**Double-action bone rongeur: product brief**

**What and why**
- Hand-held compound-action pliers with hollow cutting tips, for taking small bites out of bone and cartilage.
- For surgeons who trim bone edges in narrow wounds and need to feel the cut in one hand.

**Use**
- The tips go over an edge of bone, the handles are squeezed, and the chip comes away held between the tips. The tool then opens by itself.
- Gloves are wet, and a hard squeeze reaches 200 N near the handle ends.

**Targets**
- At least 500 N at the tips from that squeeze, whether the jaws are open or nearly shut.
- No lasting bend in any piece at 200 N, bite after bite.
- Tips open at least 10 mm.
- Each bite 2 to 3.5 mm wide and at least 15 mm long.
- Tips no more than 4.5 mm wide over their front 15 mm.
- When shut, the cutting edges meet within 0.05 mm along their whole length and never pass each other.
- Closing the empty tool takes no more than 10 N at the grip.

**Size and mass**
- Length up to 200 mm.
- No more than 90 mm across the open handles.
- Mass up to 150 g.

**Care and safety**
- Washed without being taken apart, then sterilised in steam at 134 °C after every use.
- Nothing may flake off, work loose or drop into a wound.
- The tool comes back for sharpening, and worn joints must be renewable then.

**Business**
- 3,000 a year.
- A premium instrument: cut and service life come before price, but tooling must suit this volume.
- It connects to no other equipment. Processes and suppliers are open.

The designer's answer:

**Where the force goes**

Compound action means four levers: two jaws on one pivot, two handles on another, and a link joint on each side where a handle's nose meets a jaw's tail. Squeezing the handles spreads their noses, which push the jaw tails apart and close the tips. Apart from the knuckles at the pivots, no lever has to cross the centre line.

I put the cutting nose 36.6 mm ahead of the jaw pivot, and the pivots 46.5 mm apart with the tool open. The remaining choice is where the links sit between them. With equal arms, 200 N applied 80 mm behind the handle pivot gives 200 × 80 / 36.1 = 440 N at the open tips. That is short of 500 N unless the handles grow by 10 mm. Moving the links toward the handles, 26 mm from the jaw pivot and 20.5 mm from the handle pivot, gives 440 × 26 / 20.5 = 560 N. The price is handle travel: 11.5° for each handle against 9° for each jaw.

Nearly shut, the hand's lever has grown to 86 mm and the link arms are 19.3 and 25.1 mm. Each link then carries 200 × 86 / 19.3 = 890 N, and the tips get 890 × 25.1 / 36.6 = 610 N. The jaw pivot takes the sum, 1,500 N, and the handle pivot 1,090 N. These are my load cases.

The two main pivots come 2.1 mm closer as the tool shuts. The linkage allows this by itself, so all four joints are plain round holes.

**Keeping the edges in line**

The simplest joint is a lap, each lever cut to half thickness. In an 8.5 mm joint that puts the pivot force 2.1 mm off each jaw's middle plane: 1,500 × 2.1 = 3,150 N·mm trying to roll the jaw, resisted only by the screw's head and thread. I use a fork and tongue instead. The tongue still sits 1.1 mm off the middle, but it has a cheek on both sides to hold it upright.

The 8.5 mm divides into a 1.5 mm cheek on the screw head's side, a 3.3 mm slot and a 3.7 mm tapped cheek. Each tongue is ground to suit its slot with 0.02 mm of play. Over a 10 mm knuckle this lets the noses miss by 0.02 × 36.6 / 10 = 0.07 mm, less than the 0.1 mm land of the cutting edge.

The tongues are bent hard by every bite. In a 7.5 mm joint they would be 2.28 mm thick, and the root at the jaw pivot would reach 950 MPa, too near the 1,000 MPa or so that the steel bears bite after bite. At 3.28 mm it sees about 950 × 2.28 / 3.28 = 660 MPa. At both main pivots the tongue also flares into its lever through webs of 5 mm radius that lie inside the slot, and its root is rounded to 0.3 mm. The fork jaw's slot runs out on the inner side, which a bite puts in tension, so its corners have a 0.5 mm radius. Its floor stands 0.45 mm from the tongue so that those corners clear it.

**A cut that finishes at the nose**

Each tip has a hollow of 1.5 mm radius, full depth at the nose and 0.9 mm deep at the heel. A 30° outside bevel leaves the narrow land. If the two rims were parallel, the flexing beaks would open at the nose under load and leave the chip hanging. I let each rim fall away 0.4° toward the heel, so the noses touch first and the rest closes as the beaks bend. Unloaded, the heels stand 0.24 mm apart. That misses the 0.05 mm target. The fall must shrink below 0.08°, honing error included, for 0.24 × 0.08 / 0.4 = 0.05 mm, and deeper beaks must flex less than a fifth as much; their depth has to be worked out, and costs room in the wound.

**Opening by itself**

A coil around the pivot would trap debris between its turns. A single leaf would take the whole stroke and scrape along the opposite handle. I use two leaves, one on each handle, meeting on the centre line 16 mm behind the pivot. A tongue on one lies in a notch in the other, so they cannot slip apart sideways. Each is a 1.2 × 5.5 mm strip, formed 4° past its fitted shape so that it still presses when the tool is open.

The jaw tails meet flat on the centre line as the open stop. The handle noses stay 0.2 mm apart there, so the springs keep the links loaded and the jaws do not flop.

**Joints that stay put but can be renewed**

A plain screw can work loose. A rivet hammered through the whole fork can close it onto a tongue with 0.02 mm of play. I use a shoulder screw that tightens on a seat 0.5 mm inside the tapped cheek, while its head stays 0.1 mm clear of the other cheek. Its soft end is then peened over the tapped cheek. For renewal, the peened end is ground off. A new screw alone would not restore a worn bore, so the bores are ground 0.2 mm larger, in fork and tongue alike, which clears up to 0.1 mm of wear, and the new screw has a journal 0.2 mm larger to match. At the links, where least steel is left, the wall is still 3.7 − 4.2 / 2 = 1.6 mm. A worn tongue, or a bore worn deeper, takes a new lever, ground to suit its mate.

The main journals are 4.5 mm nominal and the link journals 4 mm; all have M2.5 × 0.35 threads. The thread engages for 2.3 mm, a little under one diameter. More would thin the cheek under the head.

**Steel and shaping**

Everything made in-house is 420 stainless steel, which hardens for an edge and needs no plating: about 50 HRC for the jaws, 45 for the handles and 47 for the springs.

The handles sweep almost 40 mm from the centre line. Cut from plate, even set at a slant, one would need a blank of about 125 × 22 × 10.5 mm, or 225 g, more than the whole tool. So the levers are drop forged, with 4° of draft and crowned backs. Both jaws start from one forging and both handles from another, with one of each pair fitted upside down: two die sets instead of four.

The joints are milled, the slots cut with a 28 mm disc cutter, and the levers hardened. Bores, slots and tongues are ground after that, and the cutting edges last. The springs are laser cut, because a blanking die does not pay at 6,000 strips a year, then formed and tempered. The joint screws are turned, with head and journal hardened and the thread left soft. The only bought parts are two M2.5 × 5 pan head screws in A2 stainless, which hold the springs. Nine grooves across the back of each handle give wet gloves a hold. The grips are 10.5 mm wide, level with the screw heads. At 9.5 mm the heads would stand 0.5 mm proud of them, and the tool would tip on its tray.

**Putting it together**

1. Screw each spring to its handle while there is room for the driver, with thread lock that withstands steam.
2. Join the handles, spring tongue in notch, and fit their pivot screw.
3. Join the jaws in the same way.
4. Push the handle noses into the jaw tails and fit the link screws.
5. Tighten all four joint screws to 0.4 N·m, try the action, and peen each end with its head on an anvil.
6. Hone the rims as a pair, passivate and oil.

**Check against the brief**

- Tip force: to be tested. Without losses it is 560 N open and 610 N shut. The springs take 10 to 20 N of that, and friction in the four joints could use up most of the margin when open. If it takes more, the links must move nearer the handle pivot.
- No lasting bend at 200 N: to be tested. I estimate up to 775 MPa in the beak and 660 MPa at the jaw tongue's root, against a yield of about 1,400 MPa. For repeated bites the limit is nearer 1,000 MPa, and the springs have the thinnest margin, then the beak. Shut, the leaves press on each other with 5.7 × 82 / 14 = 33 N, 41 mm from their knees, which see 33 × 41 / (5.5 × 1.2² / 6), or about 1,000 MPa. They must be made thinner or longer, and their force worked out again. Nothing limits a harder squeeze, and the beak starts to yield at about 200 × 1,400 / 775 = 360 N. A broken jaw could leave steel in the wound, so neither beak nor tongue may break at the hardest squeeze of a hand. That squeeze has to be measured first, and both must be thickened further if they would not stand it; the cost is mass.
- Opening: met, 2 × 36.6 × sin 9° = 11.5 mm against 10 mm.
- Bite: met, 17 mm long against 15 mm, and 3.0 mm wide narrowing to 2.7 mm at the heel, within 2 to 3.5 mm.
- Tip width: met, no more than 4.0 mm over the front 15 mm, against 4.5 mm.
- Edges within 0.05 mm: missed when unloaded, with 0.24 mm at the heels. I expect the whole rim to close under a 200 N squeeze; to be tested.
- Edges never passing: to be tested. The play of new joints allows 0.07 mm against a 0.1 mm land, but sideways flex of the beaks and wear use up that margin. The land must be widened by what they take, once measured, at some cost in sharpness.
- Closing effort: to be tested; estimated at 3.4 N open and 5.7 N shut, held 76 mm behind the pivot. Whether the springs also reopen the tool against joint friction is to be tested.
- Length 179 mm open and 182 mm shut against 200 mm, width 79 mm against 90 mm: both met. Mass about 140 g against 150 g: an estimate, not shown until weighed. The deeper beaks, and a thicker tongue if the measured squeeze calls for one, may together add 10 g at most, which would use up all that is left of the 150 g.
- Washing and steam: to be tested. The seams are only 0.15 to 0.25 mm wide, with 0.1 mm round the screw heads and 0.02 mm beside the tongues, the springs lie flat on their handles, and the thread lock is the one non-metal in the tool apart from the oil. Any gap that holds soil must be opened up before release, except beside the tongues, where more play would let the edges pass: there the cheeks would need flushing grooves.
- Nothing loose: to be tested. Thread lock alone holds the spring screws, which must be staked if steam weakens it. Renewable joints: met, but not by a new screw alone, which does not restore a worn bore, or a tongue worn thin. Worn bores are ground 0.2 mm larger and given screws with journals to match; a worn tongue takes a new lever, ground to suit the slot.
- Sharpening: the rims can be ground again, which makes the hollows shallower; how often is to be tested.
- Price: not costed. Whether 6,000 levers a year pay for each die set needs a quote. Fitting each tongue to its slot is skilled work, and it means levers cannot be swapped between tools.

The model that follows does not yet have the deeper beaks, the smaller fall of their rims, the wider land or the eased springs. Its release must wait for these and for the measured squeeze; the larger screws can follow before the first tool comes back for service.

design.py (build123d, millimetres) builds the pieces and their assembly, and ends with product, the parts list, where each made piece names the folder of its shop programs. Its other words: bodies: what moves as one, the first standing still; joins: how the copies of a body hold; joints: a tree, each at 0 in the pose drawn; stops: copies that meet at the end of a range; loops: pins that close a linkage; followers: pushed along until they touch; order: each copy with the way it comes from, and how far; show: about six seconds of the product at work; set: formed after fitting; limbs: a latch, tab or flap that bends as part of its piece; yearly: how many are made in a year; spec: the ratings, loads, sizes and flows of such a product.

FILE: design.py
from bisect import bisect
from functools import cache
from itertools import accumulate, pairwise, permutations
from math import asin, degrees, dist, radians, sin, tan

from build123d import *


# Linkage at rest: the handle pivot is the origin, the tips point to -x
JAW_X, LINK_X, LINK_Y = -46.5, -20.5, 3.8
OPEN = 9  # degrees that each jaw stands open
THICK, GRIP_W = 8.5, 10.5  # across the joints, across the grips: these are level with the screw heads, so that the tool lies flat

# Fork joints
KNUCKLE_R, LINK_R, SEAM, END_GAP = 5, LINK_Y, 0.15, 0.4
CORNER_R = 0.8  # an end mill's radius where a knuckle meets its lever
CUSP_R, NOSE_GAP = 0.2, 0.1  # the handle noses stay apart: the jaw tails are the open stop, so the springs take up the play
SLOT_W, SLOT_R, SLOT_GAP = 3.3, 14, 0.2  # the floor of a slot is the arc of a disc cutter
PLAY = 0.02  # of a tongue, ground to suit its slot, and of a journal in its bores
TAPPED = 3.7  # the tapped cheek is the thicker one
JAW_SLOT_A, LINK_SLOT_A, HANDLE_SLOT_A = 78, 110, 80  # where each slot is deepest
WEB_R, WEB_L = 5, 9  # inside the slot, the tongue at each main pivot flares into its lever by a web at each side
ROOT_R, PIVOT_SEAM = 0.3, 0.25  # the root of that tongue is round, and lies in the seam beside the cheeks
FLOOR_R, FLOOR_GAP = 0.5, 0.45  # the slot at the jaw pivot has round corners, and a floor that keeps them clear of the tongue

# Shoulder screws, hard but for the thread: each is tightened on its shoulder, then locked by peening its end over the tapped cheek
PIVOT, LINK = dict(head=6.5, bore=4.5, peened=3.5), dict(head=5.5, bore=4, peened=3)  # heads and bores
THREAD, PITCH, RELIEF_W, RELIEF_DEPTH, CHAMFER = 2.5, 0.35, 0.9, 0.25, 0.15  # ISO M2.5 x 0.35
SOCKET = 0.5  # the journal reaches this far into the tapped cheek, so the thread carries no shear
HEAD_H, HEAD_SUNK, HEAD_DOME = 1.5, 0.5, 0.4
HEAD_GAP = 0.1  # round and under a head, so that it cannot pinch the fork
DRIVE_W, DRIVE_DEPTH = 1, 1  # screwdriver slot
END_PROUD, END_R = 0.5, 0.4  # of a peened end

# Forged forms. A row: x, inner y (with stock), outer y, half height, depth of the crown, its fullness
DRAFT = 4  # on the outer sides, from the parting
FORGED = THICK / 2 + 1  # half height at the joints, with stock for facing
TIP_X, END_X, FACED_TO = -37, 96, 22  # the flat faces of a handle run out before FACED_TO
JAW_ROWS = [
    (TIP_X, -1.5, 0.4, 0.5, 0.4, 0.6), (-36.7, -1.5, 1.1, 1.1, 1, 0.6), (-36.1, -1.5, 1.9, 1.6, 1.2, 0.6),
    (-35, -1.5, 2.6, 1.9, 1.3, 0.65), (-33, -1.5, 3.4, 1.9, 1.3, 0.7), (-30, -1.5, 4.1, 1.9, 1.2, 0.7),
    (-25, -1.5, 5.1, 1.9, 1.1, 0.75), (-20, -1.5, 5.9, 2, 1, 0.8), (-15, -1.5, 6.8, 2.8, 1, 0.85),
    (-10, -1.5, 7.7, 4, 1.2, 0.85), (-5, -1.5, 8.5, 4.8, 1.5, 0.8), (0, -1.5, 9.2, FORGED, 1.6, 0.8),
    (7, -0.5, 10.2, FORGED, 1.6, 0.8), (15, 0.8, 11.3, FORGED, 1.6, 0.8), (23, 2.1, 12.8, FORGED, 1.6, 0.8),
    (32, 3.5, 14.2, FORGED, 1.6, 0.8)]
HANDLE_ROWS = [
    (-27, -1.5, 9.1, FORGED, 1.6, 0.8), (-20, -1.5, 9.1, FORGED, 1.6, 0.8), (-14, -1.5, 8.9, FORGED, 1.6, 0.8),
    (-7, -1.5, 8.3, FORGED, 1.6, 0.8), (0, -1.5, 8.7, FORGED, 2, 0.8), (7, 2, 11, 4.4, 2.4, 0.8),
    (14, 6, 14.3, 3.9, 2.4, 0.8), (FACED_TO, 10.5, 18.5, 3.7, 2.4, 0.8), (35, 17.7, 25.5, 3.8, 2.5, 0.8),
    (48, 24.9, 32.4, 4.1, 2.6, 0.8), (59, 30.2, 36.8, 4.4, 2.6, 0.8), (70, 32.6, 39, 4.7, 2.6, 0.8),
    (80, 33.3, 39.6, GRIP_W / 2, 2.6, 0.8), (87, 33.2, 38.9, GRIP_W / 2, 2.5, 0.75), (91.5, 32.8, 37.8, 4.4, 2.3, 0.7),
    (94, 32.5, 36.8, 3.5, 1.9, 0.65), (95.5, 32.3, 35.6, 2, 1.3, 0.6), (END_X, 32.3, 34.6, 0.7, 0.6, 0.6)]
SCALLOP_R, SCALLOP_A = 20, 40
JAW_SCALLOP, NECK_SCALLOP = (12.7, 6), (-5.5, 5.6)  # deepest point on the flat face, from each pivot

# Jaws, drawn shut: the jaw pivot is the origin and the nose of the rim lies on y = 0
WINDOW_X, WINDOW_Y, WINDOW_R, LIP_A = -13.2, -6.2, 8.5, 3
SET_A = 0.4  # each rim falls away toward its heel: the noses meet first, the rest as the beaks flex
CUP_FRONT, CUP_L, CUP_R = -35, 14.5, 1.5
CUP_A = 2.5  # the cup is a spoon, CUP_R deep at the nose and rising toward the heel
LAND, BEVEL_A, BEVEL_H = 0.1, 30, 1  # cutting land at the nose, between the cup and the outside bevel

# Inside of a handle: straight, bow, flat seat for the spring screw, tail
SPREAD, STRAIGHT, BOW_R, SEAT_A, SEAT_L, TAIL_R, TAIL_A = 29, 59.5, 42, 7, 5, 80, 19
GROOVES, GROOVE_PITCH, GROOVE_R, GROOVE_DEPTH = range(-6, 3), 6, 1.5, 0.6  # counted from the spring screw
GROOVE_WRAP = 10  # radius on which a groove runs round the crown

LEAF_T, LEAF_W, LEAF_A, LEAF_TAIL_A, LEAF_TAPER, LEAF_END = 1.2, 5.5, 38, 12, 14, 1.1
LEAF_REST, KNEE_R = 2, 30  # a leaf rests on the straight of its handle, and leaves it by a knee
PRONG_L, PRONG_R, LEAF_TONGUE_W, NOTCH_W = 3.5, 0.5, 2, 2.5
LEAF_FREE = 4  # degrees that the knee is bent further than it sits: 3.4 N at the grip open, 5.7 N shut

# Spring screws: ISO 7045 M2.5 x 5, with the ISO 273 close clearance hole, and a thread lock that bears steam
SPRING_THREAD, SPRING_SCREW_L, SPRING_HOLE, PAN_D, PAN_H = 2.5, 5, 2.7, 5, 2.1
CROSS_L, CROSS_W, CROSS_DEPTH = 2.6, 0.6, 1.2


def polar(length, angle):
    return Vector(length, 0).rotate(Axis.Z, angle)


MID = GRIP_W / 2
PIVOT_AT, HANDLE_LINK = Vector(0, 0), Vector(LINK_X, LINK_Y)
TAIL_LINK = Vector(LINK_X - JAW_X, LINK_Y)
JAW_LINK = TAIL_LINK.rotate(Axis.Z, OPEN)
BOW_CENTRE = polar(STRAIGHT, SPREAD) + polar(BOW_R, SPREAD - 90)
SEAT_START = BOW_CENTRE + polar(BOW_R, SEAT_A + 90)
SEAT_END = SEAT_START + polar(SEAT_L, SEAT_A)
SEAT = Plane((SEAT_START + SEAT_END) / 2, x_dir=polar(1, SEAT_A), z_dir=polar(1, SEAT_A - 90))
LEAF_ROOT = polar(STRAIGHT - LEAF_REST, SPREAD) + polar(KNEE_R, SPREAD - 90) + polar(KNEE_R - LEAF_T, LEAF_A + 90)
LEAF_L = LEAF_ROOT.Y / sin(radians(LEAF_A))
CROSSING = LEAF_ROOT - polar(LEAF_L, LEAF_A)  # the two leaves bear on each other here
LEAF_TIP = Plane(CROSSING, x_dir=polar(-1, LEAF_A), z_dir=polar(1, LEAF_A + 90))
RIM_R = CUP_R + LAND
NOSE = Vector(CUP_FRONT - RIM_R, 0)
RIM = Pos(NOSE) * Rot(0, 0, SET_A) * Pos(-NOSE)
CUP = RIM * Pos(CUP_FRONT, 0) * Rot(0, 0, -CUP_A)
FACE, TONGUE = THICK / 2, SLOT_W - PLAY
SLOT_Z = TAPPED + SLOT_W / 2 - FACE  # slots and tongues lie this far toward the screw heads
SHOULDER, UNDER_HEAD, HEAD_TOP = FACE - TAPPED + SOCKET, HEAD_SUNK - FACE, HEAD_SUNK - FACE - HEAD_H
THREAD_START = SHOULDER + RELIEF_W
SQUEEZE = 2 * degrees(asin(JAW_LINK.Y / HANDLE_LINK.length) - asin(LINK_Y / HANDLE_LINK.length))
LEAF_BEND = LEAF_A - SQUEEZE / 2 - degrees(asin(LEAF_ROOT.rotate(Axis.Z, -SQUEEZE / 2).Y / LEAF_L))


def slot_centre(pivot, radius, angle, gap=SLOT_GAP):
    return pivot - polar(SLOT_R - radius - gap, angle)


JAW_SLOT = slot_centre(PIVOT_AT, KNUCKLE_R, JAW_SLOT_A + OPEN, FLOOR_GAP)
LINK_SLOT = slot_centre(JAW_LINK, LINK_R, LINK_SLOT_A + OPEN)
HANDLE_SLOT = slot_centre(PIVOT_AT, KNUCKLE_R, HANDLE_SLOT_A)


def even(rows, count=48):
    """Rows at even steps, on smooth curves through the given ones."""
    steps = [dist(a[:4], b[:4]) for a, b in pairwise(rows)]
    rates = [[(v - u) / step for u, v in zip(a, b)] for (a, b), step in zip(pairwise(rows), steps)]
    slopes = [rates[0], *([2 * p * q / (p + q) if p * q > 0 else 0 for p, q in zip(a, b)] for a, b in pairwise(rates)), rates[-1]]
    marks = [0, *accumulate(steps)]
    for i in range(count):
        s = marks[-1] * i / (count - 1)
        k = min(bisect(marks, s), len(steps)) - 1
        t = (s - marks[k]) / steps[k]
        yield [a + t * t * (3 - 2 * t) * (b - a) + steps[k] * t * (1 - t) * ((1 - t) * p - t * q)
               for a, b, p, q in zip(rows[k], rows[k + 1], slopes[k], slopes[k + 1])]


def forged_form(rows, scallop_at):
    """A lever as forged: crowned and drafted from its middle plane, with a scallop on both outer edges."""
    with BuildPart() as form:
        for x, inner, outer, high, crown, full in even(rows):
            lean = high * tan(radians(DRAFT))
            side, corner, top = Vector(outer, 0), Vector(outer - lean, high), Vector(outer - crown, high)
            with BuildSketch(Plane.YZ.offset(x)):
                with BuildLine():
                    Bezier(side, side + (corner - side) * full, top + (corner - top) * full, top)
                    Polyline(top, (inner + 1.5 * lean, high), (inner, 0))
                    mirror(about=Plane.XZ)
                make_face()
        loft()
        wheel = scallop_at * Pos(0, 0, FACE) * Rot(-SCALLOP_A, 0, 0) * Pos(0, 0, SCALLOP_R) * Rot(90, 0, 0)
        with BuildPart(mode=Mode.PRIVATE) as scallop:
            with Locations(wheel):
                Cylinder(SCALLOP_R, 2 * THICK)
            mirror(about=Plane.XY)
        add(scallop.part, mode=Mode.SUBTRACT)
    return form.part


@cache
def jaw_form():
    return forged_form(JAW_ROWS, Rot(0, 0, OPEN) * Pos(JAW_SCALLOP))


@cache
def handle_form():
    return forged_form(HANDLE_ROWS, Pos(NECK_SCALLOP))


def corners(sketch, centre, radius):
    """Corners of an outline that lie on a knuckle or seat, from the inside of the tool outward."""
    return sketch.vertices().filter_by(lambda v: abs((Vector(v) - centre).length - radius) < 0.001).sort_by(Axis.Y)


def jaw_outline(seat=False, web=False):
    """Milled faces of a jaw, with a round knuckle at the jaw pivot, a flared tongue, or a seat whose seam runs on past the web."""
    end, far = TAIL_LINK.X - END_GAP / 2, 16
    seam = [(0, PIVOT_SEAM), (WEB_L, PIVOT_SEAM), (WEB_L + 1, 0)] if seat else []
    tail = [*seam, (TAIL_LINK.X, 0), TAIL_LINK, (end, LINK_Y), (end, far)]
    radius = KNUCKLE_R + PIVOT_SEAM * seat
    with BuildSketch() as outline:
        Polygon((TIP_X - 3, far), NOSE - polar(3, SET_A), NOSE + polar(WINDOW_X - NOSE.X, SET_A), polar(WINDOW_X, -LIP_A), (0, 0),
                *[Vector(p).rotate(Axis.Z, OPEN) for p in tail], align=None)
        with Locations(Pos(JAW_LINK) * Rot(0, 0, 180)):
            Circle(LINK_R)
        with Locations(Rot(0, 0, -90 if seat else 90)):
            Circle(radius, mode=Mode.SUBTRACT if seat else Mode.ADD)
        fillet(corners(outline, PIVOT_AT, radius), WEB_R if web else CORNER_R)
        fillet(corners(outline, JAW_LINK, LINK_R)[-1], CORNER_R)
        with Locations((WINDOW_X, WINDOW_Y)):
            Circle(WINDOW_R, mode=Mode.SUBTRACT)
    return outline.sketch


def handle_outline(seat=False, link_seat=False, web=False):
    """Milled faces of a handle, with a round knuckle or a seat at each of its pivots, or a flared tongue at the handle pivot."""
    end, far = LINK_X + END_GAP / 2, 12
    inner = PIVOT_SEAM - NOSE_GAP if seat else NOSE_GAP
    seam = [(-WEB_L - 1, NOSE_GAP), (-WEB_L, inner)] if seat else []
    radius, link_radius = KNUCKLE_R + PIVOT_SEAM * seat, LINK_R + SEAM if link_seat else LINK_R - NOSE_GAP
    with BuildSketch() as outline:
        with BuildLine():
            Polyline((end, far), (end, LINK_Y), HANDLE_LINK, (LINK_X, NOSE_GAP), *seam,
                     (inner / tan(radians(SPREAD)), inner), polar(STRAIGHT, SPREAD))
            RadiusArc(polar(STRAIGHT, SPREAD), SEAT_START, BOW_R)
            Line(SEAT_START, SEAT_END)
            tail = JernArc(SEAT_END, polar(1, SEAT_A), TAIL_R, -TAIL_A)
            Polyline(tail @ 1, tail @ 1 + (0, far), BOW_CENTRE + polar(BOW_R + far, SPREAD + 90), (end, far))
        make_face()
        with Locations(Pos(HANDLE_LINK) * Rot(0, 0, 180 * link_seat)):
            Circle(link_radius, mode=Mode.SUBTRACT if link_seat else Mode.ADD)
        with Locations(Rot(0, 0, -90 if seat else 90)):
            Circle(radius, mode=Mode.SUBTRACT if seat else Mode.ADD)
        fillet(corners(outline, PIVOT_AT, radius), WEB_R if web else CORNER_R)
        fillet(corners(outline, HANDLE_LINK, link_radius)[-1], CORNER_R)
        if link_seat:
            fillet(corners(outline, HANDLE_LINK, link_radius)[0], CUSP_R)
    return outline.sketch


def head_side(seat):
    """Where the screw heads lie along a lever's own z. The levers with a seat at their main pivot are fitted upside down."""
    return 1 if seat else -1


def lever(form, outline, faced_to, cheeks=None, seats=(), heads=None):
    """The forging milled to its outline and faced at the joints. At each seat only a tongue is left, off the middle toward the screw head."""
    with BuildPart() as blank:
        add(form)
        Cylinder(KNUCKLE_R + 1.5, THICK + 0.5)
        extrude(outline, amount=GRIP_W, both=True, mode=Mode.INTERSECT)
        for side in (1, -1):
            with Locations((faced_to, 0, side * THICK)):
                Box(END_X, END_X, THICK, align=(Align.MAX, Align.CENTER, Align.CENTER), mode=Mode.SUBTRACT)
            for seat in seats:
                with BuildSketch(Plane.XY.offset(heads * SLOT_Z + side * TONGUE / 2)):
                    with Locations(seat):
                        Circle(KNUCKLE_R + 1.2)
                    add(cheeks, mode=Mode.SUBTRACT)
                extrude(amount=THICK, dir=(0, 0, side), mode=Mode.SUBTRACT)
    return blank.part


def fork(pivot, screw, slot_at, heads, floor_r=0):
    """What is cut away for a fork: the slot, and the thread, bore and counterbore of its screw."""
    with BuildPart() as room:
        with Locations(slot_at + (0, 0, heads * SLOT_Z)):
            Cylinder(SLOT_R, SLOT_W)
        if floor_r:
            fillet(room.edges().filter_by(GeomType.CIRCLE), floor_r)
        face = Plane(pivot, z_dir=(0, 0, -heads)).offset(-FACE)
        for diameter, depth in ((THREAD, THICK), (screw["bore"], FACE + SHOULDER), (screw["head"] + 2 * HEAD_GAP, HEAD_SUNK + HEAD_GAP)):
            with BuildSketch(face):
                Circle(diameter / 2)
            extrude(amount=depth)
    return room.part


def pivot_seats(cheeks):
    """What is cut away on both sides of a main pivot's tongue and its webs, leaving a round root."""
    with BuildPart() as room:
        with BuildSketch(Plane.XY.offset(TONGUE / 2)):
            Circle(-WINDOW_X)
            add(cheeks, mode=Mode.SUBTRACT)
        extrude(amount=THICK)
        fillet(room.edges().group_by(Axis.Z)[0], ROOT_R)
        mirror(about=Plane.XY)
    return Pos(0, 0, SLOT_Z) * room.part


def jaw(seat):
    """A jaw with its cup and the bevel round the rim."""
    with BuildPart() as cup:
        with BuildSketch(Plane.XY):
            with Locations((CUP_L / 2, 0)):
                SlotCenterToCenter(CUP_L, 2 * CUP_R)
            split(bisect_by=Plane.XZ)
        revolve(axis=Axis.X)
    with BuildPart() as bevel:
        with BuildSketch(Plane.XZ):
            with Locations((WINDOW_X, 0)):
                Rectangle(-TIP_X, THICK, align=(Align.MAX, Align.CENTER))
        extrude(amount=-BEVEL_H)
        with BuildSketch(Plane.XZ):
            with Locations((CUP_FRONT / 2, 0)):
                SlotCenterToCenter(-CUP_FRONT, 2 * RIM_R)
        extrude(amount=-BEVEL_H, taper=-BEVEL_A, mode=Mode.SUBTRACT)
    with BuildPart() as part:
        add(lever(jaw_form(), jaw_outline(web=seat), JAW_ROWS[-1][0]))
        add(CUP * cup.part, mode=Mode.SUBTRACT)
        add(RIM * bevel.part, mode=Mode.SUBTRACT)
    return part.part


@cache
def groove_places():
    """The centres of the grooves' arcs, evenly spaced along the back of a handle, with y pointing out through it."""
    back = Edge.make_spline([Vector(x, outer) for x, _, outer, *_ in HANDLE_ROWS])
    at_screw = back.param_at_point(back.find_intersection_points(Axis(SEAT.origin, -SEAT.z_dir))[0])
    spots = [at_screw + k * GROOVE_PITCH / back.length for k in GROOVES]
    return [Plane(back @ u, x_dir=back % u, z_dir=(0, 0, 1)).location * Pos(0, GROOVE_R - GROOVE_DEPTH - GROOVE_WRAP) for u in spots]


def handle(seat):
    """A handle with its grooves, the bore in its nose and the tapped hole for the spring."""
    with BuildPart() as part:
        add(lever(handle_form(), handle_outline(web=seat), FACED_TO, handle_outline(link_seat=True), [HANDLE_LINK], head_side(seat)))
        with Locations(*groove_places()):
            Torus(GROOVE_WRAP, GROOVE_R, rotation=(0, 90, 0), mode=Mode.SUBTRACT)
        with Locations(HANDLE_LINK):
            Hole(LINK["bore"] / 2)
        with Locations(SEAT):
            Hole(SPRING_THREAD / 2, depth=THICK)
    return part.part


def make_fork_jaw():
    with BuildPart() as part:
        add(jaw(seat=False))
        add(fork(PIVOT_AT, PIVOT, JAW_SLOT, head_side(seat=False), FLOOR_R), mode=Mode.SUBTRACT)
        add(fork(JAW_LINK, LINK, LINK_SLOT, head_side(seat=False)), mode=Mode.SUBTRACT)
    return part.part


def make_tongue_jaw():
    """From the same forging as the fork jaw; it is fitted the other way up."""
    with BuildPart() as part:
        add(jaw(seat=True))
        add(pivot_seats(jaw_outline(seat=True)), mode=Mode.SUBTRACT)
        Hole(PIVOT["bore"] / 2)
        add(fork(JAW_LINK, LINK, LINK_SLOT, head_side(seat=True)), mode=Mode.SUBTRACT)
    return part.part


def make_fork_handle():
    with BuildPart() as part:
        add(handle(seat=False))
        add(fork(PIVOT_AT, PIVOT, HANDLE_SLOT, head_side(seat=False)), mode=Mode.SUBTRACT)
    return part.part


def make_tongue_handle():
    """From the same forging as the fork handle; it is fitted the other way up."""
    with BuildPart() as part:
        add(handle(seat=True))
        add(pivot_seats(handle_outline(seat=True)), mode=Mode.SUBTRACT)
        Hole(PIVOT["bore"] / 2)
    return part.part


def shoulder_screw(head, bore, peened, proud=END_PROUD):
    """About the middle plane of its joint: the journal runs through one cheek and the tongue, and seats in the tapped cheek; the end is peened."""
    journal, neck = (bore - PLAY) / 2, THREAD / 2 - RELIEF_DEPTH
    with BuildPart() as screw:
        with BuildSketch(Plane.XZ) as half:
            with BuildLine():
                rim = (head / 2, HEAD_TOP + HEAD_DOME)
                TangentArc((0, HEAD_TOP), rim, tangent=(1, 0))
                Polyline(rim, (head / 2, UNDER_HEAD), (journal, UNDER_HEAD), (journal, SHOULDER), (neck, SHOULDER),
                         (neck, THREAD_START), (THREAD / 2, THREAD_START), (THREAD / 2, FACE), (0, FACE), (0, HEAD_TOP))
            make_face()
            *_, shoulder, thread_start, _ = (level.sort_by(Axis.X)[-1] for level in half.vertices().group_by(Axis.Y))
            chamfer([shoulder, thread_start], CHAMFER)
        revolve(axis=Axis.Z)
        with Locations((0, 0, FACE)):
            Cylinder(peened / 2, proud, align=(Align.CENTER, Align.CENTER, Align.MIN))
        fillet(screw.edges().sort_by(Axis.Z)[-1], END_R)
        with Locations((0, 0, HEAD_TOP)):
            Box(DRIVE_W, 2 * head, 2 * DRIVE_DEPTH, mode=Mode.SUBTRACT)
    return screw.part


def make_pivot_screw():
    return shoulder_screw(**PIVOT)


def make_link_screw():
    return shoulder_screw(**LINK)


def leaf_tail(start, end):
    """A leaf's width from start to end, where it tapers to a rounded point."""
    with BuildSketch() as tail:
        with BuildLine():
            side = Polyline((start, 0), (start, LEAF_W / 2), (end - LEAF_TAPER, LEAF_W / 2))
            taper = TangentArc(side @ 1, (end - LEAF_END, LEAF_END), tangent=(1, 0))
            TangentArc(taper @ 1, (end, 0), tangent=taper % 1)
            mirror(about=Plane.XZ)
        make_face()
    return tail.sketch

def leaf_tip(fork):
    """What reaches past the crossing: two prongs, or the tongue that lies between them."""
    with BuildSketch() as tip:
        Rectangle(PRONG_L, LEAF_W if fork else LEAF_TONGUE_W, align=(Align.MIN, Align.CENTER))
        if fork:
            Rectangle(2 * PRONG_L, NOTCH_W, mode=Mode.SUBTRACT)
        fillet(tip.vertices().group_by(Axis.X)[-1], PRONG_R)
    return tip.sketch


def leaf_spring(fork):
    """A leaf as fitted: it lies in the bow of its handle, and runs from its knee to the centre line."""
    with BuildPart() as part:
        with BuildSketch():
            with BuildLine():
                sides = []
                for gap in (0, LEAF_T):
                    seat = Line(SEAT_START + SEAT.z_dir * gap, SEAT_END + SEAT.z_dir * gap)
                    bow = JernArc(seat @ 0, -SEAT.x_dir, BOW_R - gap, SPREAD - SEAT_A)
                    rest = PolarLine(bow @ 1, LEAF_REST, SPREAD + 180)
                    knee = JernArc(rest @ 1, rest % 1, KNEE_R - gap, LEAF_A - SPREAD)
                    arm = PolarLine(knee @ 1, LEAF_L, LEAF_A + 180)
                    tail = JernArc(seat @ 1, SEAT.x_dir, TAIL_R - gap, -LEAF_TAIL_A)
                    sides.append((arm @ 1, tail @ 1))
                for ends in zip(*sides):
                    Line(*ends)
            make_face()
        extrude(amount=LEAF_W, both=True)
        with BuildSketch(Plane.XZ):
            add(leaf_tail(0, (tail @ 1).X))
        extrude(amount=BOW_R, both=True, mode=Mode.INTERSECT)
        with BuildSketch(LEAF_TIP):
            add(leaf_tip(fork))
        extrude(amount=LEAF_T)
        with Locations(SEAT):
            Hole(SPRING_HOLE / 2, depth=2 * LEAF_T)
    return part.part


def make_fork_spring():
    return leaf_spring(fork=True)


def make_tongue_spring():
    return leaf_spring(fork=False)

def make_spring_screw():
    """ISO 7045 pan head screw, A2 stainless."""
    with BuildPart() as screw:
        Cylinder(PAN_D / 2, PAN_H, align=(Align.CENTER, Align.CENTER, Align.MIN))
        fillet(screw.edges().sort_by(Axis.Z)[-1], PAN_H / 2)
        Cylinder(SPRING_THREAD / 2, SPRING_SCREW_L, align=(Align.CENTER, Align.CENTER, Align.MAX))
        with BuildSketch(Plane.XY.offset(PAN_H)):
            Rectangle(CROSS_L, CROSS_W)
            Rectangle(CROSS_W, CROSS_L)
        extrude(amount=-CROSS_DEPTH, mode=Mode.SUBTRACT)
    return screw.part


FAR = Pos(0, 0, MID)
NEAR = FAR * Rot(180, 0, 0)
JAW_PLACE = Pos(JAW_X, 0) * Rot(0, 0, -OPEN)
SPRING_SCREW_PLACE = SEAT.offset(LEAF_T).location

if __name__ == "__main__":
    pivot_screw, link_screw, spring_screw = make_pivot_screw(), make_link_screw(), make_spring_screw()
    assembly = Compound(children=[
        NEAR * make_tongue_handle(),  # Tongue handle-1
        FAR * make_fork_handle(),  # Fork handle-1
        NEAR * JAW_PLACE * make_tongue_jaw(),  # Tongue jaw-1
        FAR * JAW_PLACE * make_fork_jaw(),  # Fork jaw-1
        NEAR * make_tongue_spring(),  # Tongue spring-1
        FAR * make_fork_spring(),  # Fork spring-1
        *[Pos(x, 0, MID) * pivot_screw for x in (0, JAW_X)],  # Pivot screw
        *[Pos(LINK_X, y, MID) * link_screw for y in (-LINK_Y, LINK_Y)],  # Link screw
        *[side * SPRING_SCREW_PLACE * spring_screw for side in (NEAR, FAR)],  # Spring screw
    ])


def spot(x, y):
    return [x, y, MID]


def thread(at=PIVOT_AT, side=1, male=False):
    start = THREAD_START if male else SHOULDER
    return {"male": male, "d": THREAD, "pitch": PITCH, "from": [at.X, at.Y, side * start], "to": [at.X, at.Y, side * FACE]}


def made(folder, *threads):
    return {"folder": folder, "material": "stainless steel 420", "finish": "polished stainless steel", "threads": list(threads)}


def spring(folder):
    return made(folder) | {"finish": "stainless steel"}


UP, DOWN = [0, 0, 1], [0, 0, -1]
product = {
    "name": "Double-action bone rongeur",
    "yearly": 3000,
    "pieces": {
        "Tongue handle": made("tongue_handle"),
        "Fork handle": made("fork_handle", thread()),
        "Tongue jaw": made("tongue_jaw", thread(JAW_LINK, -1)),
        "Fork jaw": made("fork_jaw", thread(), thread(JAW_LINK)),
        "Tongue spring": spring("tongue_spring"),
        "Fork spring": spring("fork_spring"),
        "Pivot screw": made("pivot_screw", thread(male=True)) | {"set": True},
        "Link screw": made("link_screw", thread(male=True)) | {"set": True},
        "Spring screw": {"bought": "ISO7045 M2.5x5", "material": "stainless steel 304", "finish": "stainless steel"},
    },
    "bodies": {
        "near handle": ["Tongue handle-1", "Tongue spring-1", "Spring screw-1"],
        "far handle": ["Fork handle-1", "Fork spring-1", "Spring screw-2", "Pivot screw-1"],
        "near jaw": ["Tongue jaw-1", "Link screw-1"],
        "far jaw": ["Fork jaw-1", "Link screw-2", "Pivot screw-2"],
    },
    # Each joint screw is tightened to 0.4 Nm and peened, with its head on an anvil, so that the fork is not pinched
    "joins": [["Pivot screw-1", "Fork handle-1", "stake"], ["Pivot screw-2", "Fork jaw-1", "stake"],
              ["Link screw-1", "Tongue jaw-1", "stake"], ["Link screw-2", "Fork jaw-1", "stake"]],
    "joints": [
        {"name": "squeeze", "type": "hinge", "on": "near handle", "moves": "far handle", "at": spot(0, 0), "axis": DOWN, "range": [0, SQUEEZE]},
        {"name": "near link", "type": "hinge", "on": "near handle", "moves": "near jaw", "at": spot(LINK_X, -LINK_Y), "axis": DOWN,
         "range": [0, SQUEEZE / 2 + OPEN]},
        {"name": "bite", "type": "hinge", "on": "near jaw", "moves": "far jaw", "at": spot(JAW_X, 0), "axis": UP, "range": [0, 2 * OPEN]},
    ],
    "loops": [{"between": ["far handle", "far jaw"], "at": spot(LINK_X, LINK_Y), "axis": UP}],
    "followers": [{"joint": leaf, "between": [leaf, other], "toward": -1} for leaf, other in permutations(("tongue leaf", "fork leaf"))],
    "stops": [
        {"joint": "squeeze", "at": 0, "between": ["Fork jaw-1", "Tongue jaw-1"]},
        {"joint": "squeeze", "at": SQUEEZE, "between": ["Fork jaw-1", "Tongue jaw-1"]},
    ],
    "limbs": [{"name": f"{kind.lower()} leaf", "of": f"{kind} spring-1", "box": [[0, -LEAF_W, -LEAF_W], [LEAF_ROOT.X, SEAT_END.Y, LEAF_W]],
               "at": spot(LEAF_ROOT.X, side * LEAF_ROOT.Y), "axis": [0, 0, -side], "range": [0, LEAF_BEND + 0.1]}
              for kind, side in (("Fork", 1), ("Tongue", -1))],
    "order": [
        {"put": ["Fork handle-1"]},
        {"put": ["Fork spring-1"], "from": list(SEAT.z_dir), "travel": 20},
        {"put": ["Spring screw-2"], "from": list(SEAT.z_dir), "travel": 10},
        {"group": "near handle", "steps": [
            {"put": ["Tongue handle-1"]},
            {"put": ["Tongue spring-1"], "from": list(polar(1, 90 - SEAT_A)), "travel": 20},
            {"put": ["Spring screw-1"], "from": list(polar(1, 90 - SEAT_A)), "travel": 10}]},
        # The leaves come in free, and are bent to their preload as the handles meet
        {"put": ["@near handle"], "from": [0, -1, 0], "travel": 25},
        {"put": ["Pivot screw-1"], "from": DOWN, "travel": 12},
        {"group": "jaws", "steps": [
            {"put": ["Fork jaw-1"]},
            {"put": ["Tongue jaw-1"], "from": [0, -1, 0], "travel": 20},
            {"put": ["Pivot screw-2"], "from": DOWN, "travel": 12}]},
        {"put": ["@jaws"], "from": [-1, 0, 0], "travel": 20},
        {"put": ["Link screw-1", "Link screw-2"], "from": DOWN, "travel": 12},
    ],
    "show": [{"move": {"squeeze": SQUEEZE * shut, "fork leaf": LEAF_BEND * shut}, "seconds": 1.5} for shut in (1, 0, 1, 0)],
    "spec": {
        "size": [180, 80, GRIP_W], "grams": 140,
        "work": [{"drive": "squeeze", "by": "hand", "out": "bite", "travel": 2 * OPEN, "newtons": 600 * -CUP_FRONT}],
        "loads": [{"joint": "squeeze", "newtons": 200}],
    },
}
